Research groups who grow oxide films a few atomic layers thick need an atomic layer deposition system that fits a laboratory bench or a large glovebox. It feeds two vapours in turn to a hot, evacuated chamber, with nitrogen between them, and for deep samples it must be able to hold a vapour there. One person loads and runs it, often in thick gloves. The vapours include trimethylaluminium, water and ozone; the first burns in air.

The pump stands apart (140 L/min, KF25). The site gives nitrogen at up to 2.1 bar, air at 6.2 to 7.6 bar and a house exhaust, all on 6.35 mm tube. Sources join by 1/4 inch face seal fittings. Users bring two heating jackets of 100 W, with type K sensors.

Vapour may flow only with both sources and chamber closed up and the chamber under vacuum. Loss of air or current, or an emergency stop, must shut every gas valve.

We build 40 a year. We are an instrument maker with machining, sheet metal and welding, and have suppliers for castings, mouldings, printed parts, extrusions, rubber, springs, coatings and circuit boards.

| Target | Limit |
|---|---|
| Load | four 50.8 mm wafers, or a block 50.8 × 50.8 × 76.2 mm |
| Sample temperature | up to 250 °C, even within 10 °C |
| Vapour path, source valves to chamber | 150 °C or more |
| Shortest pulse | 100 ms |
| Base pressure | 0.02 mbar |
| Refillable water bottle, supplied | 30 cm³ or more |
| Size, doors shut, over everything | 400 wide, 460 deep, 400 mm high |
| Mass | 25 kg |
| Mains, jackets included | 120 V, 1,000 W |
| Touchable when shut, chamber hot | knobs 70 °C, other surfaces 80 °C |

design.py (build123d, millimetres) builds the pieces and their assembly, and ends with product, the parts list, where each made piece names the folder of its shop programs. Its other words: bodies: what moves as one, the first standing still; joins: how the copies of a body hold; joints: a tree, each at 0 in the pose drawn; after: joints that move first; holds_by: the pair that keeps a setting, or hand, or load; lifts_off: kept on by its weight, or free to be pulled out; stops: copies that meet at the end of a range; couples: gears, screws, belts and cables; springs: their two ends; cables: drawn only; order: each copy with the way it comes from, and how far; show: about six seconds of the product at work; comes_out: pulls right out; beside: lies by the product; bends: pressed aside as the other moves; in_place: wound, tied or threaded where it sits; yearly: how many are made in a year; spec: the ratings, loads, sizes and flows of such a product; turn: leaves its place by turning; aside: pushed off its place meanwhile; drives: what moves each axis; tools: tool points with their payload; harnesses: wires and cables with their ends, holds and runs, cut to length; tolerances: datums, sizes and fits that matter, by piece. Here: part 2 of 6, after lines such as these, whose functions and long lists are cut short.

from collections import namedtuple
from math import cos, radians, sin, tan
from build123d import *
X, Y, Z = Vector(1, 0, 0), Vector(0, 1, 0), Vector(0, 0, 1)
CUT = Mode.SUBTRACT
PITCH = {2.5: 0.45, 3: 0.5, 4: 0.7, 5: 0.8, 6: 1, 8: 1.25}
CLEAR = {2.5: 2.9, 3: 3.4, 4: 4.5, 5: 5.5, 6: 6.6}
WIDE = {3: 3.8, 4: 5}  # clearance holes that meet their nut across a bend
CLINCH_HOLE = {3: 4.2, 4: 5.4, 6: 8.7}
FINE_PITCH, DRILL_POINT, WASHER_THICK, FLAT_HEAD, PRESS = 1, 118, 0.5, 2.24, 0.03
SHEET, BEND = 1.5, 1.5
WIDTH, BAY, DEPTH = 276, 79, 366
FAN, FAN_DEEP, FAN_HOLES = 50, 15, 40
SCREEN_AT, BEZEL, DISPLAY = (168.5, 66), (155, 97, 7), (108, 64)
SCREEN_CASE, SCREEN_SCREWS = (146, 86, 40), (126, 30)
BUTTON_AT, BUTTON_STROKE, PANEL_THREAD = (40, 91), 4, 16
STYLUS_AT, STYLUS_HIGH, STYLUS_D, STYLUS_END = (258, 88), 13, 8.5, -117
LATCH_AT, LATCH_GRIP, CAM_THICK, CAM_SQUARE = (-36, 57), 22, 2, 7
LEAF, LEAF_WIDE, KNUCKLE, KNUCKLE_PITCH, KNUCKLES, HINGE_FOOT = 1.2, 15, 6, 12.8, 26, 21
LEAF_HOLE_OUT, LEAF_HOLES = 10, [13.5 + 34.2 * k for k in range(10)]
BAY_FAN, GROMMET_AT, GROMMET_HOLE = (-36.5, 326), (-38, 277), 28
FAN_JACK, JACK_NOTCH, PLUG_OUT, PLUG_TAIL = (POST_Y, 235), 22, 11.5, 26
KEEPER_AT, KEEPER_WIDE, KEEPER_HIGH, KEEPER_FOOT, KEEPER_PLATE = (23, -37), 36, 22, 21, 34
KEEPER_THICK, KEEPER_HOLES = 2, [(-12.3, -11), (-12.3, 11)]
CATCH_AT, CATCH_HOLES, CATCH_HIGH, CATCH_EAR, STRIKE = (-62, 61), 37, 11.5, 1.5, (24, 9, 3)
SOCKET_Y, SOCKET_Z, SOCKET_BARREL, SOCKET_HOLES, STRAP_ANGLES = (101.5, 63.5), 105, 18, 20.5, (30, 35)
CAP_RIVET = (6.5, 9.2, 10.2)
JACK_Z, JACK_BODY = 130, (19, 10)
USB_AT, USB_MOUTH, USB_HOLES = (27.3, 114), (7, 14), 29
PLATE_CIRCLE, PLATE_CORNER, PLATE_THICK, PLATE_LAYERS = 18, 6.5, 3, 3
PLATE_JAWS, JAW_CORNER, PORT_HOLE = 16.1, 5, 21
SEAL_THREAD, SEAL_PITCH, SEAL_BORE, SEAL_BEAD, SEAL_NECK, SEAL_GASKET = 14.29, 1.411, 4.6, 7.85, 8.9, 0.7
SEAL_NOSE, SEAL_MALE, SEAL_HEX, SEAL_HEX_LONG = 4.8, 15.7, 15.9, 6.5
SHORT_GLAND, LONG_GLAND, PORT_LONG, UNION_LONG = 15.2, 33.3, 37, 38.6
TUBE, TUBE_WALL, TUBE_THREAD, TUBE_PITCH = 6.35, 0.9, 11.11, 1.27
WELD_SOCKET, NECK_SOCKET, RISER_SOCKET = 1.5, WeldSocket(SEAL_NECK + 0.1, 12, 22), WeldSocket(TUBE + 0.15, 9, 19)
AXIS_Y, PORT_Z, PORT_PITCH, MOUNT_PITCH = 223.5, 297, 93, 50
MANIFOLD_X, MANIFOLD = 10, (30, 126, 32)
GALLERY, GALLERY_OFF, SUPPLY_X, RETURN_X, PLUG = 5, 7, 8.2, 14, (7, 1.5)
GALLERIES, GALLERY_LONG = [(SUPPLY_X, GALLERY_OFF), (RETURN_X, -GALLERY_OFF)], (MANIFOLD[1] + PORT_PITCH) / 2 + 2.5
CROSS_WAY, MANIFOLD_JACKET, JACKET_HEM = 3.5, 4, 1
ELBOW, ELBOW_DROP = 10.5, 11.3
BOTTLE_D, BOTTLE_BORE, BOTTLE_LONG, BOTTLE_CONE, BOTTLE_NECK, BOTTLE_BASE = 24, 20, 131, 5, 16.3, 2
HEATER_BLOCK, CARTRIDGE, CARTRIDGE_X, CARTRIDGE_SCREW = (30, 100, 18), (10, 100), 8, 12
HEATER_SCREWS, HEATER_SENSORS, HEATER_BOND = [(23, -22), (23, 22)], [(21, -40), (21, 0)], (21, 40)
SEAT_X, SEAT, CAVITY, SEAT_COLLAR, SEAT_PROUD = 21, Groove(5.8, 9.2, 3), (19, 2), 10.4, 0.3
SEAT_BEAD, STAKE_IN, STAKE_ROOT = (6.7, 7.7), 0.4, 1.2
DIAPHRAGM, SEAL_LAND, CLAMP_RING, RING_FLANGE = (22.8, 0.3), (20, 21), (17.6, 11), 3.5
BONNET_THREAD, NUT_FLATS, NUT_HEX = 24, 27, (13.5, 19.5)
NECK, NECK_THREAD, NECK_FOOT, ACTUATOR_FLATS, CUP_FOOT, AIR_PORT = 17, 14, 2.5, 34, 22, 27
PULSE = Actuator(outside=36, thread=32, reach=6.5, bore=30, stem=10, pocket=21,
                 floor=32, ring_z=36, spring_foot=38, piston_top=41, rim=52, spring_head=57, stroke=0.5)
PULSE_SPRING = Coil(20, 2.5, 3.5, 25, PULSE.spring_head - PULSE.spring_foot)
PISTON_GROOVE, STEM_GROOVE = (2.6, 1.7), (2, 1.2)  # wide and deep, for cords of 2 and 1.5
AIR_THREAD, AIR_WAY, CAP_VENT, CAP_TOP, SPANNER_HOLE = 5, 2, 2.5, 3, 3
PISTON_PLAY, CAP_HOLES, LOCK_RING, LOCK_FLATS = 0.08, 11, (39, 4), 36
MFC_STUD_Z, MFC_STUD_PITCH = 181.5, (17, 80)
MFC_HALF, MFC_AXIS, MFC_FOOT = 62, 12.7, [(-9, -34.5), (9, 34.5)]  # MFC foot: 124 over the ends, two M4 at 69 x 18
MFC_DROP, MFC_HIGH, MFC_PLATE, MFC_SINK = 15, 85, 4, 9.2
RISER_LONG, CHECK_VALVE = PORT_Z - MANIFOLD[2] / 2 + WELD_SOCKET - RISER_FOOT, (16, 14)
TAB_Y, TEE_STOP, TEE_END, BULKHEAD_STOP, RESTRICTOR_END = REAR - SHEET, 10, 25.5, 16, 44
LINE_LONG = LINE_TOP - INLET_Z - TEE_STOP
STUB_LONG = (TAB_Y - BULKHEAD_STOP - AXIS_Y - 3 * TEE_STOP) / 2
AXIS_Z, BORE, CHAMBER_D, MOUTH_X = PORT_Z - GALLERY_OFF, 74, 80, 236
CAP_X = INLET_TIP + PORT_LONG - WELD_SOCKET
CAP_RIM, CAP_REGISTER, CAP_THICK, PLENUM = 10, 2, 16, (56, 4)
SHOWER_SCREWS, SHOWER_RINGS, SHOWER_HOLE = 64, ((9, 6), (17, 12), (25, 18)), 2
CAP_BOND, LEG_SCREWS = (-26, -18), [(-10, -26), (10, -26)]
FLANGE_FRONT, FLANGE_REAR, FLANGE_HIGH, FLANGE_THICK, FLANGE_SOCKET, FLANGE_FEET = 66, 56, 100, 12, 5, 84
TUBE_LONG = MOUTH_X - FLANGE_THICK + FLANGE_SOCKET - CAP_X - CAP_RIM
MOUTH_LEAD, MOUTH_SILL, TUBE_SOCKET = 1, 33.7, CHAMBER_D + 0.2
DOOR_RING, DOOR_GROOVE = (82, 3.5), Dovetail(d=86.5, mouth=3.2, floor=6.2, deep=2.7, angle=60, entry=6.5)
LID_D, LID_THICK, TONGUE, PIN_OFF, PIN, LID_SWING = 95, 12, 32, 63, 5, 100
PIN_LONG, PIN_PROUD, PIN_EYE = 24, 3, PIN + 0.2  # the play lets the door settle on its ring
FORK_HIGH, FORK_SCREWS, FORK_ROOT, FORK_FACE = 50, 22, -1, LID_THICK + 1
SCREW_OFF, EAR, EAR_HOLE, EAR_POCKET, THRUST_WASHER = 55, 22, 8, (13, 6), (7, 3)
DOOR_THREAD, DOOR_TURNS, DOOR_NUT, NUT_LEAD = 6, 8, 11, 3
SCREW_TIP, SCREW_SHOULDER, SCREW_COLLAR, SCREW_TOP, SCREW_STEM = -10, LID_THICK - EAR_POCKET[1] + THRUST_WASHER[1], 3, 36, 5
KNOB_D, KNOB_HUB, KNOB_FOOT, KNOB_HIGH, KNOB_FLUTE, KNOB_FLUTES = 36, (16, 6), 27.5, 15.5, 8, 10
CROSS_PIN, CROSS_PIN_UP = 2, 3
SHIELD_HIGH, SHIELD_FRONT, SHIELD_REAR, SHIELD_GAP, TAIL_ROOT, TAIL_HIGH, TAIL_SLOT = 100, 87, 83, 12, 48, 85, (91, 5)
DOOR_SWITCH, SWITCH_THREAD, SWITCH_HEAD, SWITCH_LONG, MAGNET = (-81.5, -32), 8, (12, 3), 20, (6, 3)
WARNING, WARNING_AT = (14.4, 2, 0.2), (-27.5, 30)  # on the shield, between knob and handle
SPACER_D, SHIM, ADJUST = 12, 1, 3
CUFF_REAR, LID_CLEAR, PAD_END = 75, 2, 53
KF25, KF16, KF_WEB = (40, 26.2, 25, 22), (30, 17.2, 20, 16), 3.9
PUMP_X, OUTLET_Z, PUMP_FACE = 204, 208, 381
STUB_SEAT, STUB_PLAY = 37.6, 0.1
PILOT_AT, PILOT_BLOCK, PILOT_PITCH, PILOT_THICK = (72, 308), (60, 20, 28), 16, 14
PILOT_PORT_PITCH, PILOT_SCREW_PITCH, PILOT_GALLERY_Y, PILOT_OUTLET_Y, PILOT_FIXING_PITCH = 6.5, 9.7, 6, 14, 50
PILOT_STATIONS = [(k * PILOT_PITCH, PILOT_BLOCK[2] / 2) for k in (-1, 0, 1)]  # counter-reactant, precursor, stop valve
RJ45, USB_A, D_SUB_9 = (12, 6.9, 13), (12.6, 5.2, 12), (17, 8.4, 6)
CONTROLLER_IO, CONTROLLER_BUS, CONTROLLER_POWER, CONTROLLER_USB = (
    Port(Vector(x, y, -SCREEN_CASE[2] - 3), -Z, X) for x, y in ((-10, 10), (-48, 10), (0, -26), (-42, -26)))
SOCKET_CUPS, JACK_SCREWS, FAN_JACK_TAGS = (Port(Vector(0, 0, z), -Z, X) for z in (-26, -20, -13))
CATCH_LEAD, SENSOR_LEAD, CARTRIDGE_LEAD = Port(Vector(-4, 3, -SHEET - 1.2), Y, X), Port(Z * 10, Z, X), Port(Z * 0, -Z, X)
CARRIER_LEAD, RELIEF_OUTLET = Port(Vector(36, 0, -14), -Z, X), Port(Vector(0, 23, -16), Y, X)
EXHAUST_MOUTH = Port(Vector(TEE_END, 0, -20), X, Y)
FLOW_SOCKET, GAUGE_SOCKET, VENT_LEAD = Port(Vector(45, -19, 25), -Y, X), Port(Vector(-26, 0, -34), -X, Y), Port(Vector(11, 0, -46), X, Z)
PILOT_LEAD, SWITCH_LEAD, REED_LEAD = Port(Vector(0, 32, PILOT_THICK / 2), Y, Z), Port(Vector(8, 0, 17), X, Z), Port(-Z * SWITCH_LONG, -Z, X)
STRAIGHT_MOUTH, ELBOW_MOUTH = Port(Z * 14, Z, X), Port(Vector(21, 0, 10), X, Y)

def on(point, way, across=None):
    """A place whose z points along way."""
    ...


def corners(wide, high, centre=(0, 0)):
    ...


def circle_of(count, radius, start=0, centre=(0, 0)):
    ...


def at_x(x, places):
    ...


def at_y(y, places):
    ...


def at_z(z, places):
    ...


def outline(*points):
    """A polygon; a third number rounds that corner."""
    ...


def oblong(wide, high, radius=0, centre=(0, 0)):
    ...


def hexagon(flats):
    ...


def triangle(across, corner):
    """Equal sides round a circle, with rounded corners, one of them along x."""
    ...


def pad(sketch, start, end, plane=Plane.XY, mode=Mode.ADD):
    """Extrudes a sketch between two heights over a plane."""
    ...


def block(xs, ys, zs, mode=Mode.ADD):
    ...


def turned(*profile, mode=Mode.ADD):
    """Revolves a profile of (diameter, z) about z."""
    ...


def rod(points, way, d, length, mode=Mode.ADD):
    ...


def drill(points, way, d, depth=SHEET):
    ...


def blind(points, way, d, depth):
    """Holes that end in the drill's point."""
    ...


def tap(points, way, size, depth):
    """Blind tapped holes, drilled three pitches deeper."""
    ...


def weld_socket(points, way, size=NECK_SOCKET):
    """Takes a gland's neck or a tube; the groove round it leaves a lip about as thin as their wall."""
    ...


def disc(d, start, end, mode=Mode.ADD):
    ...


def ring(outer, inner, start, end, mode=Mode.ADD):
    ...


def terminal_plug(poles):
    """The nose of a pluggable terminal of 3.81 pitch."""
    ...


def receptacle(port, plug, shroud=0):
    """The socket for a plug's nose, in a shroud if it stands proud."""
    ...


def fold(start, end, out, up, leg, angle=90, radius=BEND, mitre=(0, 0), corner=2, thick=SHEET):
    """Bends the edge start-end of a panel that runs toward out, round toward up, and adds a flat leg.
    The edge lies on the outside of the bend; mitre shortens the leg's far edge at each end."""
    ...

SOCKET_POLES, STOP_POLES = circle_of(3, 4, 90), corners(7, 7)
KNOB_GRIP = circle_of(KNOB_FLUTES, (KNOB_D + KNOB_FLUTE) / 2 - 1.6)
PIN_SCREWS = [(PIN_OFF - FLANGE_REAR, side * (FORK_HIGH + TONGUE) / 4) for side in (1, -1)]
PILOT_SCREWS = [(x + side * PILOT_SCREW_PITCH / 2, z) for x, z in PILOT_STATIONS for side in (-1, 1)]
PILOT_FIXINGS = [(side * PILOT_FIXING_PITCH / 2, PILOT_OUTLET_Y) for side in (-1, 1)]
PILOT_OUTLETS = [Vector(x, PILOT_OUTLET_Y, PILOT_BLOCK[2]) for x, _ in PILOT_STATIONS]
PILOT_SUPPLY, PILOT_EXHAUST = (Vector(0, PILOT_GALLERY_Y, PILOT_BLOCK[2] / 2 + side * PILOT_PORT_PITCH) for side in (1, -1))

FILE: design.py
def make_latch_keeper():
    half, bend = KEEPER_WIDE / 2, {"radius": KEEPER_THICK, "thick": KEEPER_THICK}
    knee = 2 * KEEPER_THICK
    with BuildPart() as keeper:
        block((-KEEPER_FOOT, -KEEPER_THICK), (-half, half), (0, KEEPER_THICK))
        fold((-KEEPER_THICK, -half, 0), (-KEEPER_THICK, half, 0), X, Z, KEEPER_HIGH - 2 * knee, corner=0, **bend)
        fold((0, -half, KEEPER_HIGH - knee), (0, half, KEEPER_HIGH - knee), Z, X, KEEPER_PLATE - knee, corner=1, **bend)
        drill(at_z(0, KEEPER_HOLES), Z, WIDE[4], KEEPER_THICK)
        drill([(KEEPER_PLATE / 2, 0, KEEPER_HIGH)], -Z, 10, KEEPER_THICK)
    return keeper.part


def make_latch_cam():
    """Its hook passes round the keeper's rear edge and draws the door in on a lead-in."""
    behind = -LATCH_AT[0] - KEEPER_HIGH + KEEPER_THICK + 0.2
    with BuildPart() as cam:
        pad(outline((-8, -8, 6), (8, -8, 6), (8, 2, 1), (behind, 2, 1), (behind, -6), (behind + 2, -11, 1),
                    (behind + 7, -11, 2), (behind + 7, 9, 6), (-8, 9, 6)), 0, CAM_THICK)
        pad(oblong(CAM_SQUARE + 0.2, CAM_SQUARE + 0.2), 0, CAM_THICK, mode=CUT)
    return cam.part


def make_port_plate():
    """The stack takes the port's hexagon on three flats, and so the spanner's torque and the bottle's weight.
    Its plates are turned against the flats in opposite senses before the screws are tightened."""
    with BuildPart() as plate:
        pad(triangle(PLATE_CIRCLE + 2 * PLATE_CORNER, PLATE_CORNER), 0, PLATE_THICK)
        pad(triangle(PLATE_JAWS, JAW_CORNER), 0, PLATE_THICK, mode=CUT)
        drill(at_z(0, circle_of(3, PLATE_CIRCLE)), Z, WIDE[4], PLATE_THICK)
    return plate.part


def hinge_leaf(first, back, hole):
    """One leaf of the half-swaged piano hinge along z, with every second knuckle; back: its outer face, from the pin."""
    long = KNUCKLES * KNUCKLE_PITCH
    block((0, LEAF_WIDE), (back - LEAF, back), (0, long))
    disc(KNUCKLE, 0, long)
    drill([(0, 0, k * KNUCKLE_PITCH - 0.1) for k in range(1 - first, KNUCKLES, 2)], Z, KNUCKLE + 0.6, KNUCKLE_PITCH + 0.2)
    drill([(LEAF_HOLE_OUT, back, z) for z in LEAF_HOLES], -Y, hole, LEAF)


def make_hinge_fixed_leaf():
    with BuildPart() as leaf:
        hinge_leaf(0, KNUCKLE / 2, CLINCH_HOLE[3])
        disc(3, 0, KNUCKLES * KNUCKLE_PITCH)
    return leaf.part


def make_hinge_door_leaf():
    with BuildPart() as leaf:
        hinge_leaf(1, LEAF / 2, CLEAR[3])
        disc(3.1, 0, KNUCKLES * KNUCKLE_PITCH, CUT)
    return leaf.part


def make_latch_housing():
    with BuildPart() as housing:
        turned((10.1, 0.1 - LATCH_GRIP), (PANEL_THREAD, 0.1 - LATCH_GRIP), (PANEL_THREAD, 1), (22.5, 1),
               (20, 8, 1), (13.6, 8), (13.6, 3), (10.1, 3))
    return housing.part


def make_latch_insert():
    with BuildPart() as insert:
        turned((0, -LATCH_GRIP), (10, -LATCH_GRIP), (10, 3), (13, 3), (13, 7), (0, 7))
        pad(oblong(CAM_SQUARE, CAM_SQUARE), 0.1 - LATCH_GRIP - CAM_THICK, -LATCH_GRIP)
        pad(oblong(1.6, 14), 5, 7, mode=CUT)
        disc(4, -LATCH_GRIP - CAM_THICK, 8 - LATCH_GRIP, CUT)
    return insert.part


def make_magnetic_catch():
    """Its slotted ears set where the door shuts, and so the play of the latch's hook."""
    face = -BAY + SHEET + STRIKE[2] - CATCH_AT[0]
    with BuildPart() as catch:
        pad(oblong(28, CATCH_HIGH, 2, (0, CATCH_HIGH / 2)), face, 3, Plane.YZ)
        pad(oblong(9, CATCH_HOLES + 8, 3), 0, CATCH_EAR)
        pad(oblong(22, 7, centre=(0, CATCH_HIGH / 2)), face, face + 1, Plane.YZ, CUT)
        with BuildSketch(), GridLocations(0, CATCH_HOLES, 1, 2):
            SlotCenterToCenter(2, CLEAR[3])
        extrude(amount=CATCH_EAR, mode=CUT)
        rod([(CATCH_LEAD.at.X, 0, 0)], -Z, 6, 4)  # the contact's lead leaves through the tray
    return catch.part


def make_grommet():
    """Pushed in from the bay, its tapered lip first."""
    with BuildPart() as grommet:
        turned((17, -SHEET - 3, 1), (36, -SHEET - 3, 2), (36, -SHEET), (GROMMET_HOLE, -SHEET), (GROMMET_HOLE, 0),
               (GROMMET_HOLE + 4, 0), (GROMMET_HOLE + 4, 1), (GROMMET_HOLE - 1, 3), (17, 3, 1))
    return grommet.part


def make_fan_frame():
    """It blows toward z = 0, where four struts carry the motor."""
    with BuildPart() as frame:
        pad(oblong(FAN, FAN, 4), 0, FAN_DEEP)
        disc(FAN - 2.5, 0, FAN_DEEP, CUT)
        pad(oblong(FAN - 1, 2.5), 0, 1.5)
        pad(oblong(2.5, FAN - 1), 0, 1.5)
        turned((0, 0), (24, 0), (24, 1.5), (19, 1.5), (19, FAN_DEEP - 2.1), (3.05, FAN_DEEP - 2.1), (3.05, 1), (0, 1))
        drill(at_z(0, corners(FAN_HOLES, FAN_HOLES)), Z, CLEAR[3], FAN_DEEP)
    return frame.part


def make_fan_rotor():
    foot, top = 2, FAN_DEEP - 0.5
    with BuildPart() as rotor:
        with Locations((0, 0, (foot + top) / 2)), PolarLocations(16.5, 7):
            Box(14, 13, 0.8, rotation=(48, 0, 0))
        disc(FAN - 4, foot, top, Mode.INTERSECT)
        disc(24, foot, top)
        disc(20, foot, top - 1.5, CUT)
        disc(3, 1, top - 1.5)
    return rotor.part


def make_fan_jack():
    with BuildPart() as jack:
        turned((0, -13), (6.5, -13), (6.5, -8), (8, -8), (8, 0), (10, 0), (10, 2), (5.5, 2), (5.5, -8), (0, -8))
    return jack.part


def make_fan_plug():
    """Angled barrel plug; the lead leaves along x."""
    with BuildPart() as plug:
        pad(oblong(14, 10, 3, (2, 0)), 6, 2 * PLUG_OUT - 6)
        fillet(plug.edges().group_by(Axis.Z)[-1], 1.5)
        ring(9, 5.5, 2, 6)
        pad(oblong(10.6, 11.6, 3, (0, PLUG_OUT)), 8, 10, Plane.YZ)
        with Locations(on((10, 0, PLUG_OUT), X)):
            Cone(3.8, 2.4, PLUG_TAIL - 10, align=(Align.CENTER, Align.CENTER, Align.MIN))
    return plug.part


def make_fan_plug_barrel():
    with BuildPart() as barrel:
        ring(5.5, 2.1, -7, 6)
    return barrel.part


def make_thermocouple_jack():
    wide, high = JACK_BODY
    with BuildPart() as jack:
        pad(oblong(24, 15, 0.5), 0, 2)
        pad(oblong(wide, high), -20, 0)
        pad(outline((-wide / 2 - 0.6, -SHEET), (wide / 2 + 0.6, -SHEET), (wide / 2, -7), (-wide / 2, -7)), -2, 2, Plane.XZ)
        for x, blade in ((-4, 3.3), (4, 2.6)):
            pad(oblong(blade, 1, centre=(x, 0)), -10, 2, mode=CUT)
    return jack.part


def make_heater_socket():
    with BuildPart() as socket:
        pad(oblong(27, 27, 3), -SHEET - 4, -SHEET)
        disc(SOCKET_BARREL, -22, 6)
        drill(at_z(6, SOCKET_POLES), -Z, 2, 10)
        rod(at_z(SOCKET_CUPS.at.Z, SOCKET_POLES), Z, 2, 4)
        drill(at_z(-SHEET, corners(SOCKET_HOLES, SOCKET_HOLES)), -Z, 2.5, 4)
    return socket.part


def make_socket_cap():
    """Dust cap with its looped strap along x."""
    grip, (eye, top, _) = SOCKET_BARREL - 0.5, CAP_RIVET
    with BuildPart() as cap:
        turned((grip, 0.5), (23, 0.5), (23, 8, 1.5), (eye + 1, 8), (eye + 1, top), (0, top), (0, 6), (grip, 6))
        strap = outline((0, top), (41, top, 2.9), (41, 3, 2.9), (10.5, 3), (10.5, 4.2), (39.8, 4.2, 1.7), (39.8, 8, 1.7), (0, 8))
        pad(strap, -2.5, 2.5, Plane.XZ)
        disc(3, 6.5, top, CUT)
    return cap.part


def make_socket_cap_rivet():
    head, seat, top = CAP_RIVET
    with BuildPart() as rivet:
        turned((0, 6.5), (3, 6.5), (3, seat), (head, seat), (head, top, 0.6), (0, top))
    return rivet.part


def make_usb_socket():
    with BuildPart() as socket:
        pad(oblong(11, USB_HOLES + 8, 5), -7, 0)
        pad(oblong(11, 20, 2), -30, 0)
        pad(oblong(5.2, 12.6), -9, 0, mode=CUT)
        pad(oblong(1.8, 11, centre=(-0.8, 0)), -9, -0.5)
        drill([(0, side * USB_HOLES / 2, 0) for side in (-1, 1)], -Z, 2.5, 7)
    return socket.part


# ======== On the deck

def make_controller():
    with BuildPart() as controller:
        pad(oblong(*BEZEL[:2], 9), 0, BEZEL[2])
        fillet(controller.edges().group_by(Axis.Z)[-1], 1.2)
        rim, foil = (oblong(BEZEL[0] - 2 * inset, BEZEL[1] - 2 * inset, 9 - inset) for inset in (1.5, 1.9))
        pad(rim - foil, BEZEL[2] - 0.3, BEZEL[2], mode=CUT)  # the seam round the front foil
        pad(oblong(*DISPLAY), BEZEL[2] - 1.2, BEZEL[2], mode=CUT)
        pad(oblong(*SCREEN_CASE[:2], 3), -SCREEN_CASE[2], 0)
        drill(at_z(-SCREEN_CASE[2], corners(*SCREEN_SCREWS)), Z, 3, 8)
        for port, plug in ((CONTROLLER_IO, terminal_plug(14)), (CONTROLLER_POWER, terminal_plug(2)), (CONTROLLER_BUS, RJ45),
                           (CONTROLLER_USB, USB_A)):
            receptacle(port, plug, 3)
    return controller.part


def make_touch_glass():
    with BuildPart() as glass:
        pad(oblong(*DISPLAY), BEZEL[2] - 1.2, BEZEL[2] - 0.2)
    return glass.part


def make_stop_switch():
    with BuildPart() as switch:
        turned((0, -32), (15, -32), (15, -12), (PANEL_THREAD, -12), (PANEL_THREAD, 0), (23.5, 0),
               (23.5, 8), (10.1, 8), (10.1, -4), (0, -4))
        for x, y in STOP_POLES:
            pad(oblong(2.8, 0.5, centre=(x, y)), -39, -32)
    return switch.part


def make_stop_button():
    with BuildPart() as button:
        turned((0, 0), (10, 0), (10, 12), (23.8, 12), (23.8, 5.5), (25.5, 5.5), (25.5, 9.5), (27, 10), (27, 16, 2), (14, 17.5), (0, 17.5))
        drill(at_z(9, circle_of(30, 13.9)), Z, 1.6, 9)
    return button.part


def make_stylus_holder():
    with BuildPart() as holder:
        with BuildSketch():
            with Locations((0, 2)):
                SlotOverall(56, 23, rotation=90)
        extrude(amount=3)
        pad(oblong(11, 34, 4, (0, 8)), 3, STYLUS_HIGH - 2)
        sleeve = outline((0, -9), (8.5, -9, 1), (8.5, 8), (6.8, 11), (6.8, 37, 5), (0, 37))
        revolve(Pos(0, 0, STYLUS_HIGH) * sleeve, Axis((0, 0, STYLUS_HIGH), Y))
        drill([(0, -9, STYLUS_HIGH)], Y, STYLUS_D - 0.2, 39)
    return holder.part


def make_stylus():
    with BuildPart() as stylus:
        turned((0, STYLUS_END + 26), (STYLUS_D, STYLUS_END + 26), (STYLUS_D, 18), (2, 30), (0, 30))
    return stylus.part


def make_stylus_ferrule():
    with BuildPart() as ferrule:
        turned((0, STYLUS_END), (STYLUS_D, STYLUS_END, 2), (STYLUS_D, STYLUS_END + 26), (0, STYLUS_END + 26))
    return ferrule.part


# ======== Face seal 1/4 fittings: z = 0 at the bead, the body below

def seal_bead(z=0, way=1):
    """The round bead, 0.4 proud, with the narrow land that it bears on."""
    root = z - way * 0.4
    turned((SEAL_BEAD - 1.4, root), (SEAL_BEAD + 1.4, root), (SEAL_BEAD + 0.7, z, 0.5), (SEAL_BEAD - 0.7, z, 0.5))


def male_end(z=0, way=1):
    """Face seal 1/4 male, with its tip at z."""
    profile = [(0, 0.4), (11.6, 0.4), (12.2, 0.7), (12.2, SEAL_NOSE), (SEAL_THREAD, SEAL_NOSE + 1), (SEAL_THREAD, SEAL_MALE - 2.5),
               (12.2, SEAL_MALE - 2.5), (12.2, SEAL_MALE), (0, SEAL_MALE)]
    turned(*[(d, z - way * back) for d, back in profile])
    pad(hexagon(SEAL_HEX), z - way * SEAL_MALE, z - way * (SEAL_MALE + SEAL_HEX_LONG))
    seal_bead(z, way)


def make_male_port():
    with BuildPart() as port:
        male_end()
        disc(SEAL_NECK, -PORT_LONG, -SEAL_MALE)
        disc(SEAL_BORE, -PORT_LONG, 0, CUT)
    return port.part


def make_gland(long):
    with BuildPart() as gland:
        turned((SEAL_BORE, -0.4), (11.4, -0.4), (11.4, -2.8), (12.65, -2.8), (12.65, -SEAL_NOSE), (SEAL_NECK, -SEAL_NOSE),
               (SEAL_NECK, -long), (SEAL_BORE, -long))
        seal_bead()
    return gland.part


def make_seal_nut():
    with BuildPart() as nut:
        turned((9.1, -7.9), (18.5, -7.9), (22.5, -6.5), (22.5, 11.3), (18.5, 12.7), (SEAL_THREAD, 12.7), (SEAL_THREAD, 2),
               (12.8, 2), (12.8, -SEAL_NOSE), (9.1, -SEAL_NOSE))
        pad(hexagon(19.05), -7.9, 12.7, mode=Mode.INTERSECT)
        drill([(0, 0, 0)], Y, 1.6, 10)  # leak test hole
    return nut.part


def make_union():
    with BuildPart() as union:
        male_end()
        male_end(-UNION_LONG, -1)
        disc(SEAL_BORE, -UNION_LONG, 0, CUT)
    return union.part


def make_weld_elbow():
    with BuildPart() as elbow:
        Box(ELBOW, ELBOW, ELBOW)
        disc(SEAL_NECK, -ELBOW_DROP, 0)
        disc(SEAL_BORE, -ELBOW_DROP, 2.8, CUT)
        drill([(0, 0, 0)], X, SEAL_BORE - 0.1, ELBOW)
    return elbow.part


def make_bottle():
    shoulder, drilled = BOTTLE_LONG + BOTTLE_CONE, BOTTLE_LONG - 2
    point = (BOTTLE_BORE - SEAL_BORE) / 2 / tan(radians(DRILL_POINT / 2))
    with BuildPart() as bottle:
        turned((BOTTLE_BORE + 0.8, 0), (BOTTLE_D, 0), (BOTTLE_D, BOTTLE_LONG), (SEAL_NECK, shoulder, 1), (SEAL_NECK, shoulder + BOTTLE_NECK),
               (SEAL_BORE, shoulder + BOTTLE_NECK), (SEAL_BORE, drilled + point), (BOTTLE_BORE, drilled), (BOTTLE_BORE, 0.4))
    return bottle.part


def make_bottle_base():
    """The seam melts through its short spigot, and leaves no crevice."""
    spigot = BOTTLE_BORE - 0.1
    with BuildPart() as base:
        turned((0, -BOTTLE_BASE), (BOTTLE_D - 1, -BOTTLE_BASE), (BOTTLE_D, 0.5 - BOTTLE_BASE), (BOTTLE_D, 0), (spigot, 0),
               (spigot, 0.5), (spigot - 1, 1), (0, 1))
    return base.part


# ======== Manifold and pulse valves

def seat_holder(lean):
    """Two thin lips with the seat's groove between them; staking leans the outer one over the seat's shoulder."""
    inner, outer, deep = SEAT
    with BuildPart() as holder:
        turned((0, -deep - 1), (SEAT_COLLAR, -deep - 1), (SEAT_COLLAR, -STAKE_ROOT), (SEAT_COLLAR - 2 * lean, -SEAT_PROUD),
               (outer - 2 * lean, -SEAT_PROUD), (outer, -STAKE_ROOT), (outer, -deep), (inner, -deep), (inner, -SEAT_PROUD), (0, -SEAT_PROUD))
    return holder.part


def make_manifold(lean=STAKE_IN):
    """The carrier rises into the supply gallery, sweeps both valve cavities and leaves by the return gallery.
    Each source opens through the middle of its seat. Origin: the middle of the face toward the wall."""
    deep, long, high = MANIFOLD
    valves = [(side * PORT_PITCH / 2, 0) for side in (-1, 1)]
    inlet, outlet, holder = (SUPPLY_X, 0, -high / 2), (deep, 0, -GALLERY_OFF), seat_holder(lean)
    with BuildPart() as manifold:
        pad(oblong(long, high, 2), 0, deep, Plane.YZ)
        weld_socket(at_x(0, valves), X)
        weld_socket([inlet], Z, RISER_SOCKET)
        weld_socket([outlet], -X)
        # Valve pockets
        drill(at_x(deep, valves), -X, BONNET_THREAD, deep - SEAT_X - 1.5 * FINE_PITCH)
        drill(at_x(deep, valves), -X, BONNET_THREAD - FINE_PITCH, deep - SEAT_X)
        drill(at_x(SEAT_X, valves), -X, *CAVITY)
        drill(at_x(SEAT_X, valves), -X, SEAT.outer, SEAT.deep)
        with Locations(*[on(p, X) for p in at_x(SEAT_X, valves)]):
            add(holder)
        drill(at_x(0, valves), X, SEAL_BORE, deep)
        # Galleries, plugged at the rear, and their ways into the cavities
        for x, z in GALLERIES:
            drill([(x, long / 2, z)], -Y, GALLERY, GALLERY_LONG)
            drill([(x, long / 2, z)], -Y, *PLUG)
            blind([(SEAT_X, y, z) for y, _ in valves], -X, CROSS_WAY, SEAT_X - x)
        blind([inlet], Z, CROSS_WAY, high / 2 + GALLERY_OFF)
        blind([outlet], -X, CROSS_WAY, deep - RETURN_X)
        tap([(0, side * MOUNT_PITCH / 2, 0) for side in (-1, 1)], X, 4, 8)
        tap(at_z(high / 2, HEATER_SCREWS), -Z, 4, 8)
    return manifold.part


def make_gallery_plug():
    """Thin, so that its seam runs right through."""
    with BuildPart() as plug:
        disc(PLUG[0] - 0.1, -PLUG[1], 0)
        chamfer(plug.edges().filter_by(GeomType.CIRCLE), 0.2)
    return plug.part


def make_valve_seat():
    """Staked into its groove, hot or cold it can't lift or spread. The spring's 110 N press its narrow bead with 10 MPa."""
    inner, outer, high = SEAT
    with BuildPart() as seat:
        turned((inner, -high), (outer, -high), (outer, -STAKE_ROOT), (outer - 2 * STAKE_IN, -SEAT_PROUD), (SEAT_BEAD[1], 0), (SEAT_BEAD[0], 0),
               (inner, -SEAT_PROUD))
    return seat.part


def make_diaphragm():
    with BuildPart() as diaphragm:
        disc(DIAPHRAGM[0], 0, DIAPHRAGM[1])
    return diaphragm.part


def cylinder_bore(size, start):
    """The cap's thread and its relief, the cylinder and the stem's guide, each with a lead-in for its ring."""
    rim, root, relief = size.rim, size.rim - size.reach, size.thread + 0.4
    turned((0, rim), (size.thread + 0.6, rim), (size.thread, rim - 0.3), (size.thread, root), (relief, root), (relief, root - 2),
           (size.bore + 1, root - 2), (size.bore, root - 3.5), (size.bore, size.floor), (size.stem + 1, size.floor),
           (size.stem, size.floor - 1), (size.stem, start), (0, start), mode=CUT)


def piston_with_stem(size, tip, play):
    """The head stands 1 clear of the cylinder's floor, so that all of the spring's force reaches the seat."""
    stem, head, foot, top = size.stem - play, size.bore - play, size.floor + 1, size.piston_top
    wide, deep = PISTON_GROOVE
    turned((0, tip), (stem - 0.6, tip), (stem, tip + 0.5), (stem, foot, 0.6), (head - 1, foot), (head, foot + 0.5), (head, top - 0.8),
           (head - 0.8, top), (size.pocket + 0.6, top), (size.pocket, top - 0.3), (size.pocket, size.spring_foot), (0, size.spring_foot))
    ring(size.bore, size.bore - 2 * deep, size.ring_z - wide / 2, size.ring_z + wide / 2, CUT)


def make_clamp_ring():
    """The bonnet's foot. Its narrow land seals the diaphragm to the manifold, and doesn't turn on it."""
    (rim, foot), (hub, top) = DIAPHRAGM, CLAMP_RING
    with BuildPart() as clamp:
        turned((NECK_THREAD, foot + 0.8), (CAVITY[0], foot + 0.3), (SEAL_LAND[0], foot), (SEAL_LAND[1], foot), (rim, foot + 0.4),
               (rim, RING_FLANGE), (hub, RING_FLANGE), (hub, top - 0.3), (hub - 0.6, top), (NECK_THREAD + 0.4, top), (NECK_THREAD, top - 0.2))
    return clamp.part


def make_bonnet_nut():
    """Captive on the bonnet's neck. It is drawn to 35 N m while the cylinder is held with its air port down."""
    bore, relief, (foot, top) = CLAMP_RING[0] + 0.4, BONNET_THREAD - 1.4, NUT_HEX
    with BuildPart() as nut:
        turned((bore, RING_FLANGE + 0.4), (bore + 0.8, RING_FLANGE), (relief, RING_FLANGE), (BONNET_THREAD, RING_FLANGE + 0.7),
               (BONNET_THREAD, foot - 3), (relief, foot - 3), (relief, foot), (NUT_FLATS + 4, foot), (NUT_FLATS + 4, top - 1.2),
               (NUT_FLATS - 0.4, top), (bore, top))
        pad(hexagon(NUT_FLATS), 0, top, mode=Mode.INTERSECT)
    return nut.part


def make_valve_bonnet():
    """Screwed into the clamp ring; a slim neck keeps the air cylinder cool."""
    cup, root, shoulder = PULSE.outside, NECK_THREAD - 1.4, CLAMP_RING[1]
    with BuildPart() as bonnet:
        turned((0, NECK_FOOT), (root, NECK_FOOT), (NECK_THREAD, NECK_FOOT + 0.7), (NECK_THREAD, shoulder - 2), (root, shoulder - 2),
               (root, shoulder), (NECK, shoulder), (NECK, CUP_FOOT), (cup - 1, CUP_FOOT), (cup, CUP_FOOT + 0.5),
               (cup, PULSE.rim - 0.3), (cup - 0.6, PULSE.rim), (0, PULSE.rim))
        cylinder_bore(PULSE, NECK_FOOT)
        for side in (-1, 1):  # flats to hold it by
            block((side * ACTUATOR_FLATS / 2, side * cup), (-10, 10), (CUP_FOOT, PULSE.floor), CUT)
        tap([(ACTUATOR_FLATS / 2, 0, AIR_PORT)], -X, AIR_THREAD, 5.5)
        blind([(10.2, 0, PULSE.floor)], -Z, AIR_WAY, PULSE.floor - AIR_PORT)
        drill([(NECK / 2, 0, 16)], -X, AIR_WAY, NECK / 2)  # tell-tale behind the diaphragm
    return bonnet.part


def make_valve_piston():
    wide, deep = STEM_GROOVE
    with BuildPart() as piston:
        piston_with_stem(PULSE, DIAPHRAGM[1], PISTON_PLAY)
        ring(PULSE.stem, PULSE.stem - 2 * deep, AIR_PORT - wide / 2, AIR_PORT + wide / 2, CUT)
    return piston.part


def cap_skirt(size):
    """The part of a cap's profile that seats the spring and stops the piston."""
    skirt = size.piston_top + size.stroke
    return [(size.pocket, size.spring_head), (size.pocket, skirt + 0.5), (size.pocket + 1, skirt), (size.bore - 1, skirt),
            (size.bore - 0.4, skirt + 0.3)]

def make_valve_cap():
    """Sets the lift, once the seat is bedded in: it is screwed down until its skirt meets the shut piston, backed off half a turn
    and locked by the ring. Its spanner holes vent the spring's room."""
    start, top = PULSE.rim - PULSE.reach + 0.5, PULSE.spring_head + CAP_TOP
    with BuildPart() as cap:
        turned(*cap_skirt(PULSE), (PULSE.bore - 0.4, start - 1.2), (PULSE.thread, start), (PULSE.thread, top - 0.7), (PULSE.thread - 1.4, top),
               (0, top), (0, PULSE.spring_head))
        drill(at_z(top, circle_of(2, CAP_HOLES / 2)), -Z, SPANNER_HOLE, CAP_TOP)
    return cap.part


def make_cap_lock_ring():
    (d, high), bore = LOCK_RING, PULSE.thread
    with BuildPart() as lock:
        turned((bore + 0.6, 0), (d - 0.6, 0), (d, 0.3), (d, high - 0.3), (d - 0.6, high), (bore + 0.6, high), (bore, high - 0.3), (bore, 0.3))
        pad(oblong(d + 2, LOCK_FLATS), 0, high, mode=Mode.INTERSECT)
    return lock.part


def make_coil_spring(coil):
    return make_sleeve(coil.outside, coil.outside - 2 * coil.wire, coil.fitted)


def make_valve_spring():
    return make_coil_spring(PULSE_SPRING)


def make_manifold_spacer():
    return make_spacer(CLEAR[4], MANIFOLD_X - SHEET)


def make_heater_block():
    """The cartridge's bore runs through, so that a spent one can be driven out."""
    deep, long, high = HEATER_BLOCK
    with BuildPart() as heater:
        pad(oblong(deep, long, 1, (deep / 2, 0)), 0, high)
        drill([(CARTRIDGE_X, long / 2, high / 2)], -Y, CARTRIDGE[0], long)
        drill([(CARTRIDGE_X, CARTRIDGE_SCREW, high)], -Z, 3, high / 2)  # tapped M3
        drill(at_z(0, HEATER_SCREWS), Z, CLEAR[4], high)
        tap(at_z(high, [*HEATER_SENSORS, HEATER_BOND]), -Z, 4, 8)
    return heater.part


def make_cartridge_heater():
    with BuildPart() as heater:
        disc(CARTRIDGE[0] - 0.04, 0, CARTRIDGE[1])
    return heater.part


def make_thermocouple():
    with BuildPart() as sensor:
        pad(hexagon(7), 0, 4)
        disc(4, -5, 10)
    return sensor.part


def make_cutout():
    with BuildPart() as cutout:
        disc(4, -5, 0)
        pad(hexagon(16), 0, 3)
        disc(15.5, 3, 11)
        for x in (-5, 5):
            pad(oblong(0.8, 4.8, centre=(x, 0)), 11, 17)
    return cutout.part


def make_manifold_jacket():
    """A hood over manifold and heater block, slotted for all that stands out of them; its end hems tuck under the manifold."""
    deep, long, high = MANIFOLD
    top, wall = high / 2 + HEATER_BLOCK[2], MANIFOLD_JACKET
    valves, mounts = ([side * pitch / 2 for side in (-1, 1)] for pitch in (PORT_PITCH, MOUNT_PITCH))
    slots = [*((-wall, y, 0, SPACER_D + 1) for y in valves + mounts), *((deep, y, 0, BONNET_THREAD + 2) for y in valves),
             (deep, 0, -GALLERY_OFF, SEAL_NECK + 1)]
    with BuildPart() as jacket:
        for more, mode in ((wall, Mode.ADD), (0, CUT)):
            pad(oblong(long + 2 * more, high + 2 * more, more), -more, deep + more, Plane.YZ, mode)
            pad(oblong(HEATER_BLOCK[1] + 2 * more, top + 2 * more, more, (0, top / 2)), -more, deep + more, Plane.YZ, mode)
        pad(oblong(long - 2 * JACKET_HEM, high, centre=(0, -high / 2)), 0, deep, Plane.YZ, CUT)
        for x, y, z, wide in slots:
            drill([(x, y, z)], X, wide, wall)
            block((x, x + wall), (y - wide / 2, y + wide / 2), (-high, z), CUT)
        drill([(CARTRIDGE_X, -HEATER_BLOCK[1] / 2, top - HEATER_BLOCK[2] / 2)], -Y, CARTRIDGE[0] - 2, wall)
        drill(at_z(top, [*HEATER_SCREWS, HEATER_SENSORS[0], (CARTRIDGE_X, CARTRIDGE_SCREW)]), Z, 9, wall)
        drill(at_z(top, HEATER_SENSORS[1:]), Z, 20, wall)
        block((HEATER_BOND[0] - 6, deep + wall), (HEATER_BOND[1] - 6, HEATER_BOND[1] + 6), (top - 2, top + wall), CUT)
    return jacket.part


# ======== Nitrogen and air

def make_flow_controller():
    """The gas flows along z; the foot faces -x."""
    with BuildPart() as controller:
        block((-MFC_AXIS, MFC_AXIS), (-13, 13), (-40, 40))
        pad(oblong(26, 76, 3), MFC_AXIS, MFC_HIGH - MFC_AXIS, Plane.YZ)
        pad(oblong(31, 12.5, 2), -6, 0, Plane(on(*FLOW_SOCKET)))
        receptacle(FLOW_SOCKET, D_SUB_9)
        for way in (1, -1):
            male_end(way * MFC_HALF, way)
        disc(SEAL_BORE, -MFC_HALF, MFC_HALF, CUT)
        drill(at_x(-MFC_AXIS, MFC_FOOT), X, 4, 7)
    return controller.part


def make_flow_controller_plate():
    """Takes the standard MFC foot on two countersunk screws; its four pressed studs stand through the left wall."""
    with BuildPart() as plate:
        pad(oblong(36, 106, 3, (0, 9.5)), 0, MFC_PLATE)
        drill(at_z(0, corners(*MFC_STUD_PITCH, (0, MFC_DROP))), Z, 4, MFC_PLATE)
        with Locations(*[on(p, -Z) for p in at_z(0, MFC_FOOT)]):
            CounterSinkHole(CLEAR[4] / 2, MFC_SINK / 2, counter_sink_angle=90)
    return plate.part


def make_check_valve():
    """Welded in close under the hot manifold, it keeps vapour out of the flow controller whenever the nitrogen stands.
    Its thin stubs pass about 1 W."""
    d, long = CHECK_VALVE
    foot, top = (RISER_LONG - long) / 2, (RISER_LONG + long) / 2
    with BuildPart() as valve:
        turned((0, 0), (TUBE, 0), (TUBE, foot), (d, foot, 2), (d, top, 2), (TUBE, top), (TUBE, RISER_LONG), (0, RISER_LONG))
        disc(TUBE - 2 * TUBE_WALL, 0, RISER_LONG, CUT)
    return valve.part


def make_nitrogen_line():
    return make_sleeve(TUBE, TUBE - 2 * TUBE_WALL, LINE_LONG)


def make_nitrogen_stub():
    return make_sleeve(TUBE, TUBE - 2 * TUBE_WALL, STUB_LONG)


def compression_end(way, centre=Vector()):
    """A leg with its nut, and the socket for the tube."""
    rod([centre + way * 6], way, TUBE_THREAD, 9)
    pad(hexagon(14.3), 13, TEE_END, Plane(on(centre, way)))
    drill([centre + way * TEE_STOP], way, TUBE, 16)


def make_union_tee():
    with BuildPart() as tee:
        Box(12.7, 12.7, 12.7)
        for way in (Z, Y, -Y):
            compression_end(way)
        drill([-Y * TEE_STOP], Y, 4.8, 2 * TEE_STOP)
        drill([(0, 0, 0)], Z, SEAL_BORE, TEE_STOP)
    return tee.part


def make_carrier_valve():
    """Shuts the nitrogen off ahead of the flow controller between runs; it stays open in a soak."""
    with BuildPart() as valve:
        pad(oblong(22, 22, 2), -11, 11, Plane.YZ)
        rod([X * 11], X, 21, 34)
        rod([CARRIER_LEAD.at], Z, 6, 5)
        for way in (Z, Y):
            compression_end(way)
        drill([-Y * 3], Y, 4.8, TEE_STOP + 3)
        drill([(0, 0, 0)], Z, SEAL_BORE, TEE_STOP)
    return valve.part


def make_vent_restrictor():
    """Its stem is swaged into the tee. It passes 2 l/min, and fills the chamber in 16 s."""
    with BuildPart() as restrictor:
        turned((4, TEE_STOP), (TUBE, TEE_STOP), (TUBE, TEE_END + 1), (12, TEE_END + 1), (12, RESTRICTOR_END, 1), (TUBE, RESTRICTOR_END),
               (TUBE, RESTRICTOR_END - 12), (0.3, RESTRICTOR_END - 12), (0.3, RESTRICTOR_END - 14), (4, RESTRICTOR_END - 14))
    return restrictor.part


def make_bulkhead_elbow():
    """The relief valve's way out to the house exhaust; z = 0 on the outside of the tab."""
    corner = Z * EXHAUST_MOUTH.at.Z
    with BuildPart() as elbow:
        disc(TUBE_THREAD, corner.Z, 12.5)
        pad(hexagon(SEAL_HEX), -SHEET - 4, -SHEET)
        with Locations(corner):
            Box(12.7, 12.7, 12.7)
        compression_end(X, corner)
        drill([corner], X, SEAL_BORE, TEE_STOP)
        disc(4.8, corner.Z - 3, 12.5, CUT)
        disc(TUBE, 2.5, 12.5, CUT)
    return elbow.part


def make_bulkhead_union():
    with BuildPart() as union:
        pad(hexagon(SEAL_HEX), 0, 4)
        pad(hexagon(14.3), 5, 16.5)
        disc(TUBE_THREAD, -26, 5)
        turned((0, -26), (TUBE, -26), (TUBE, -BULKHEAD_STOP), (4.8, -BULKHEAD_STOP), (4.8, 1), (TUBE, 1), (TUBE, 16.5), (0, 16.5), mode=CUT)
    return union.part


def make_tube_nut():
    with BuildPart() as nut:
        pad(hexagon(14.3), 0, 12.7)
        disc(TUBE_THREAD, 0, 8, CUT)
        disc(TUBE, 0, 12.7, CUT)
    return nut.part


def make_pilot_manifold():
    """Supply and exhaust galleries run from end to end. At each station a solenoid valve joins one or the other
    to the middle port, which passes between them to its outlet on top."""
    long, deep, high = PILOT_BLOCK
    galleries = (PILOT_SUPPLY, PILOT_EXHAUST)
    core = AIR_THREAD - PITCH[AIR_THREAD]
    with BuildPart() as manifold:
        pad(oblong(long, high, 1, (0, high / 2)), -deep, 0, Plane.XZ)
        drill([p - X * long / 2 for p in galleries], X, core, long)
        for out in (X, -X):
            drill([p + out * long / 2 for p in galleries], -out, AIR_THREAD, 6)
        drill([p + (x, -PILOT_GALLERY_Y) for p in galleries for x, _ in PILOT_STATIONS], Y, AIR_WAY, PILOT_GALLERY_Y)
        drill(at_y(0, PILOT_STATIONS), Y, AIR_WAY, PILOT_OUTLET_Y)
        drill(PILOT_OUTLETS, -Z, AIR_THREAD, 6)
        blind(PILOT_OUTLETS, -Z, core, high / 2 + AIR_WAY)
        tap(at_y(0, PILOT_SCREWS), Y, 3, 7)
        tap(at_z(0, PILOT_FIXINGS), Z, 4, 8)
    return manifold.part


def make_pilot_valve():
    """Its three ports and their moulded seal face z = 0; the coil stands along y."""
    with BuildPart() as valve:
        pad(oblong(15, 21, 1), 0, PILOT_THICK)
        pad(oblong(15, PILOT_THICK, 3, (0, PILOT_THICK / 2)), -30, -9, Plane.XZ)
        pad(oblong(6, 4, 1), -2, 0, Plane(on(*PILOT_LEAD)))
        rod([(0, -PILOT_PORT_PITCH, PILOT_THICK)], Z, 3.5, 1)  # manual override
        drill([(0, k * PILOT_PORT_PITCH, 0) for k in (-1, 0, 1)], Z, AIR_WAY, 3)
        drill([(side * PILOT_SCREW_PITCH / 2, 0, 0) for side in (-1, 1)], Z, CLEAR[3], PILOT_THICK)
    return valve.part


def air_stud(flats, high):
    """The hexagon and hollow M5 stud of what is screwed into an air port."""
    pad(hexagon(flats), 0, high)
    disc(AIR_THREAD, -4, 0)
    disc(2.5, -4, high, CUT)


def make_air_fitting():
    with BuildPart() as fitting:
        air_stud(8, 5)
        disc(7.8, 5, STRAIGHT_MOUTH.at.Z)
        disc(4, 3, STRAIGHT_MOUTH.at.Z, CUT)
    return fitting.part


def make_air_elbow():
    mouth = ELBOW_MOUTH.at
    with BuildPart() as elbow:
        air_stud(8, 3)
        turned((0, 3), (7.8, 3), (7.8, 4), (10, 4), (10, 16, 2), (0, 16))
        rod([mouth], -X, 12, 14)
        rod([mouth], -X, 8, mouth.X)
        drill([mouth], -X, TUBE, 12)
        drill([mouth], -X, 4, mouth.X + 2)
        disc(2.5, 0, mouth.Z, CUT)
    return elbow.part


def make_silencer():
    with BuildPart() as silencer:
        air_stud(8, 3)
        turned((0, 3), (7, 3), (5, 12, 1.5), (0, 12))
    return silencer.part


def make_pressure_switch():
    with BuildPart() as switch:
        air_stud(12, 5)
        turned((0, 5), (11.8, 5), (11.8, 22, 1), (0, 22))
        rod([SWITCH_LEAD.at], -X, 5, 4)
    return switch.part


# ======== Chamber: z along its axis, toward the door; x toward the rear

def kf_flange(size, long):
    """A KF flange with its face at z = 0 and its tube below."""
    outside, recess, tube, bore = size
    back = 3 + (outside - tube) / 2 * tan(radians(15))
    turned((recess, 0), (outside, 0), (outside, -3), (tube, -back), (tube, -long), (bore, -long), (bore, -2.5), (recess, -2.5))


def branch(centre, way, size, seat):
    """An opening in a round wall, spot faced for the tube that is welded into it."""
    _, _, tube, bore = size
    drill([centre], way, bore, seat)
    drill([centre + way * seat], way, tube + STUB_PLAY, tube)


def face_groove(groove):
    """The ring is stretched onto the groove's inner wall, which keeps it in and backs it against the air."""
    ring(groove.outer, groove.inner, -groove.deep, 0, CUT)


def dovetail_groove(groove):
    """Its mouth is narrower than the ring's cord. The cutter's way in, at the top, vents both corners and admits a pick."""
    d, mouth, floor, deep, angle, entry = groove
    lip = (floor - mouth) / 2 * tan(radians(angle)) - deep
    turned((d - mouth, 0), (d + mouth, 0), (d + mouth, lip), (d + floor, -deep), (d - floor, -deep), (d - mouth, lip), mode=CUT)
    drill([(0, d / 2, 0)], -Z, entry, deep)


def make_chamber_tube():
    with BuildPart() as tube:
        ring(CHAMBER_D, BORE, 0, TUBE_LONG)
        branch(Z * (PUMP_X - CAP_X - CAP_RIM), -Y, KF25, STUB_SEAT)
    return tube.part


def make_chamber_cap():
    """A short register centres it in the tube; behind that an open gap keeps the seam's root pumped."""
    register, boss, floor = BORE - 0.2, BORE - 3, CAP_THICK - PLENUM[1]
    with BuildPart() as cap:
        turned((0, 0), (CHAMBER_D - 1, 0), (CHAMBER_D, 0.5), (CHAMBER_D, CAP_RIM), (register, CAP_RIM),
               (register, CAP_RIM + CAP_REGISTER), (boss, CAP_RIM + 2 * CAP_REGISTER), (boss, CAP_THICK - 0.3), (boss - 0.6, CAP_THICK),
               (PLENUM[0], CAP_THICK), (PLENUM[0], floor, 2), (0, floor))
        weld_socket([(0, 0, 0)], Z)
        disc(SEAL_BORE, 0, floor, CUT)
        tap(at_z(CAP_THICK, circle_of(2, SHOWER_SCREWS / 2)), -Z, 3, 6)
        tap(at_z(0, LEG_SCREWS + [CAP_BOND]), Z, 4, 6.5)
    return cap.part


def make_showerhead():
    with BuildPart() as plate:
        disc(BORE - 1, 0, SHEET)
        block((-BORE, BORE), (-BORE, 0.5 - MOUTH_SILL), (0, SHEET), CUT)  # it comes out over the mouth's sill
        for radius, count in SHOWER_RINGS:
            drill(at_z(0, circle_of(count, radius)), Z, SHOWER_HOLE)
        drill(at_z(0, circle_of(2, SHOWER_SCREWS / 2)), Z, CLEAR[3])
    return plate.part


def flange_plan():
    return oblong(FLANGE_FRONT + FLANGE_REAR, FLANGE_HIGH, 6, ((FLANGE_REAR - FLANGE_FRONT) / 2, 0))


def make_chamber_flange():
    """The flat sill of its mouth lies under the chuck's keel, and keeps that level."""
    middle, socket = -FLANGE_THICK / 2, FLANGE_SOCKET - FLANGE_THICK
    with BuildPart() as flange:
        pad(flange_plan(), -FLANGE_THICK, 0)
        with BuildSketch() as mouth:
            Circle(BORE / 2)
            with Locations((0, -MOUTH_SILL)):
                Rectangle(BORE, BORE, align=(Align.CENTER, Align.MAX), mode=CUT)
            fillet(mouth.vertices().group_by(Axis.Y)[0], 10)
        extrude(amount=-FLANGE_THICK, mode=CUT)
        chamfer(flange.faces().sort_by(Axis.Z)[-1].inner_wires()[0].edges(), MOUTH_LEAD)
        disc(TUBE_SOCKET, -FLANGE_THICK, socket, CUT)
        dovetail_groove(DOOR_GROOVE)
        drill([(-SCREW_OFF, 0, 0)], -Z, DOOR_NUT, FLANGE_THICK)
        tap([(FLANGE_REAR, side * FORK_SCREWS / 2, middle) for side in (-1, 1)], -X, 4, 8)
        tap([(side * FLANGE_FEET / 2, -FLANGE_HIGH / 2, middle) for side in (-1, 1)], Y, 5, 11)
    return flange.part


def make_chamber_stub():
    """KF25 flange."""
    with BuildPart() as stub:
        kf_flange(KF25, AXIS_Z - STUB_SEAT - OUTLET_Z)
    return stub.part


def door_plan(heel, tongue=TONGUE - 0.3, more=0):
    """The door's disc with its ear and its tongue, or a clearance round them."""
    radius = LID_D / 2 + more
    with BuildSketch() as plan:
        Circle(radius)
        Rectangle(heel, tongue, align=(Align.MIN, Align.CENTER))
        with Locations((-SCREW_OFF / 2, 0)):
            SlotCenterToCenter(SCREW_OFF, EAR + 2 * more)
        fillet(plan.vertices().filter_by_position(Axis.X, -radius, radius), 8)
    return plan.sketch


def make_chamber_door():
    """Its ear carries the door screw. The square heel of its tongue meets the fork when it stands open."""
    heel = PIN_OFF + LID_THICK / 2
    with BuildPart() as door:
        pad(door_plan(heel), 0, LID_THICK)
        fillet(door.edges().sort_by_distance((heel + 1, 0, -1))[0], LID_THICK / 2)
        drill([(PIN_OFF, -TONGUE / 2, LID_THICK / 2)], Y, PIN_EYE, TONGUE)
        tap([(0, 0, LID_THICK)], -Z, 4, 7.2)
        drill([(-SCREW_OFF, 0, LID_THICK)], -Z, *EAR_POCKET)
        drill([(-SCREW_OFF, 0, 0)], Z, EAR_HOLE, LID_THICK)
    return door.part


def make_hinge_fork():
    """Each lug holds a slip-fit pin by a set screw, so that the door comes off with the chamber in place."""
    wide = 2 * (PIN_OFF - FLANGE_REAR)
    with BuildPart() as fork:
        pad(oblong(wide, FORK_HIGH, 1, (wide / 2, 0)), -FLANGE_THICK, FORK_FACE)
        block((0, wide), (-TONGUE / 2, TONGUE / 2), (FORK_ROOT, FORK_FACE), CUT)
        drill([(wide / 2, -FORK_HIGH / 2, LID_THICK / 2)], Y, PIN, FORK_HIGH)
        drill(at_z(FORK_FACE, PIN_SCREWS), -Z, 3, FORK_FACE - LID_THICK / 2)  # tapped M3
        drill([(0, side * FORK_SCREWS / 2, -FLANGE_THICK / 2) for side in (-1, 1)], X, CLEAR[4], wide)
    return fork.part


def make_door_screw():
    """Captive between door and shield. 1 N m draws the door onto the flange; the slim stem lets under 2 W through to the knob."""
    root, shank, stem, collar = DOOR_THREAD - 1.4, THRUST_WASHER[0] - 0.4, SCREW_STEM - 0.02, SCREW_SHOULDER + SCREW_COLLAR
    with BuildPart() as screw:
        turned((0, SCREW_TIP), (root, SCREW_TIP), (DOOR_THREAD, SCREW_TIP + 0.7), (DOOR_THREAD, -1), (root, -1), (root, 1), (shank, 1),
               (shank, SCREW_SHOULDER), (11, SCREW_SHOULDER), (11, collar - 0.5), (10, collar), (stem, collar, 1), (stem, SCREW_TOP - 0.4),
               (stem - 0.8, SCREW_TOP), (0, SCREW_TOP))
        drill([(-SCREW_STEM, 0, KNOB_FOOT + CROSS_PIN_UP)], X, CROSS_PIN, 2 * SCREW_STEM)
    return screw.part


def make_door_nut():
    """Pressed into the flange from behind, where its collar takes the pull. The cone leads the screw in."""
    d, back = DOOR_NUT + PRESS, -FLANGE_THICK - 2
    with BuildPart() as nut:
        turned((DOOR_THREAD, back), (d + 3, back), (d + 3, -FLANGE_THICK), (d, -FLANGE_THICK), (d, -1.2), (d - 0.6, -0.4),
               (DOOR_THREAD + 3, -0.4), (DOOR_THREAD, -NUT_LEAD))
    return nut.part


def make_thrust_washer():
    """Pressed into the door's ear."""
    d, (bore, thick) = EAR_POCKET[0] + PRESS, THRUST_WASHER
    with BuildPart() as washer:
        turned((bore, 0), (d - 0.8, 0), (d, 0.4), (d, thick), (bore, thick))
    return washer.part


def make_clamp_knob():
    hub, neck = KNOB_HUB
    with BuildPart() as knob:
        turned((0, 0), (hub - 1, 0), (hub, 0.5), (hub, neck), (KNOB_D - 2, neck), (KNOB_D, neck + 1), (KNOB_D, KNOB_HIGH - 1),
               (KNOB_D - 2, KNOB_HIGH), (0, KNOB_HIGH))
        drill(at_z(0, KNOB_GRIP), Z, KNOB_FLUTE, KNOB_HIGH)
        blind([(0, 0, 0)], Z, SCREW_STEM, SCREW_TOP - KNOB_FOOT + 0.5)
        drill([(-hub / 2, 0, CROSS_PIN_UP)], X, CROSS_PIN, hub)
    return knob.part


def make_door_shield():
    """Fills the well, so that no finger gets past it to door, tongue or fork. Its tail swings through the well's floor."""
    half = [(-SHIELD_FRONT, SHIELD_HIGH / 2, 4), (TAIL_ROOT - 8, SHIELD_HIGH / 2, 4), (TAIL_ROOT, TAIL_HIGH / 2, 4), (SHIELD_REAR, TAIL_HIGH / 2, 2)]
    with BuildPart() as shield:
        pad(outline(*[(x, -y, corner) for x, y, corner in half], *reversed(half)), 0, SHEET)
        drill([(0, 0, 0)], Z, CLEAR[4])
        drill([(-SCREW_OFF, 0, 0)], Z, SCREW_STEM + 2)
    return shield.part


def make_warning_label():
    """Warns of the hot mouth, door and chuck before the knob is turned."""
    across, corner, thick = WARNING
    with BuildPart() as label:
        pad(triangle(across, corner), 0, thick)
    return label.part


def make_door_lagging():
    """Lies between door and shield, on the spacer and round the door screw."""
    with BuildPart() as lagging:
        pad(door_plan(PAD_END), 0, SHIELD_GAP)
        drill([(0, 0, 0)], Z, SPACER_D, SHIELD_GAP)
        drill([(-SCREW_OFF, 0, 0)], Z, EAR_POCKET[0], SHIELD_GAP)
    return lagging.part


def make_door_switch():
    """A reed contact in the well's cool front corner; the magnet on the shut door's shield closes it."""
    head, high = SWITCH_HEAD
    with BuildPart() as switch:
        turned((0, -SWITCH_LONG), (SWITCH_THREAD, -SWITCH_LONG), (SWITCH_THREAD, 0), (head, 0), (head, high, 1), (0, high))
    return switch.part


def make_shield_spacer():
    return make_spacer(CLEAR[4], SHIELD_GAP)
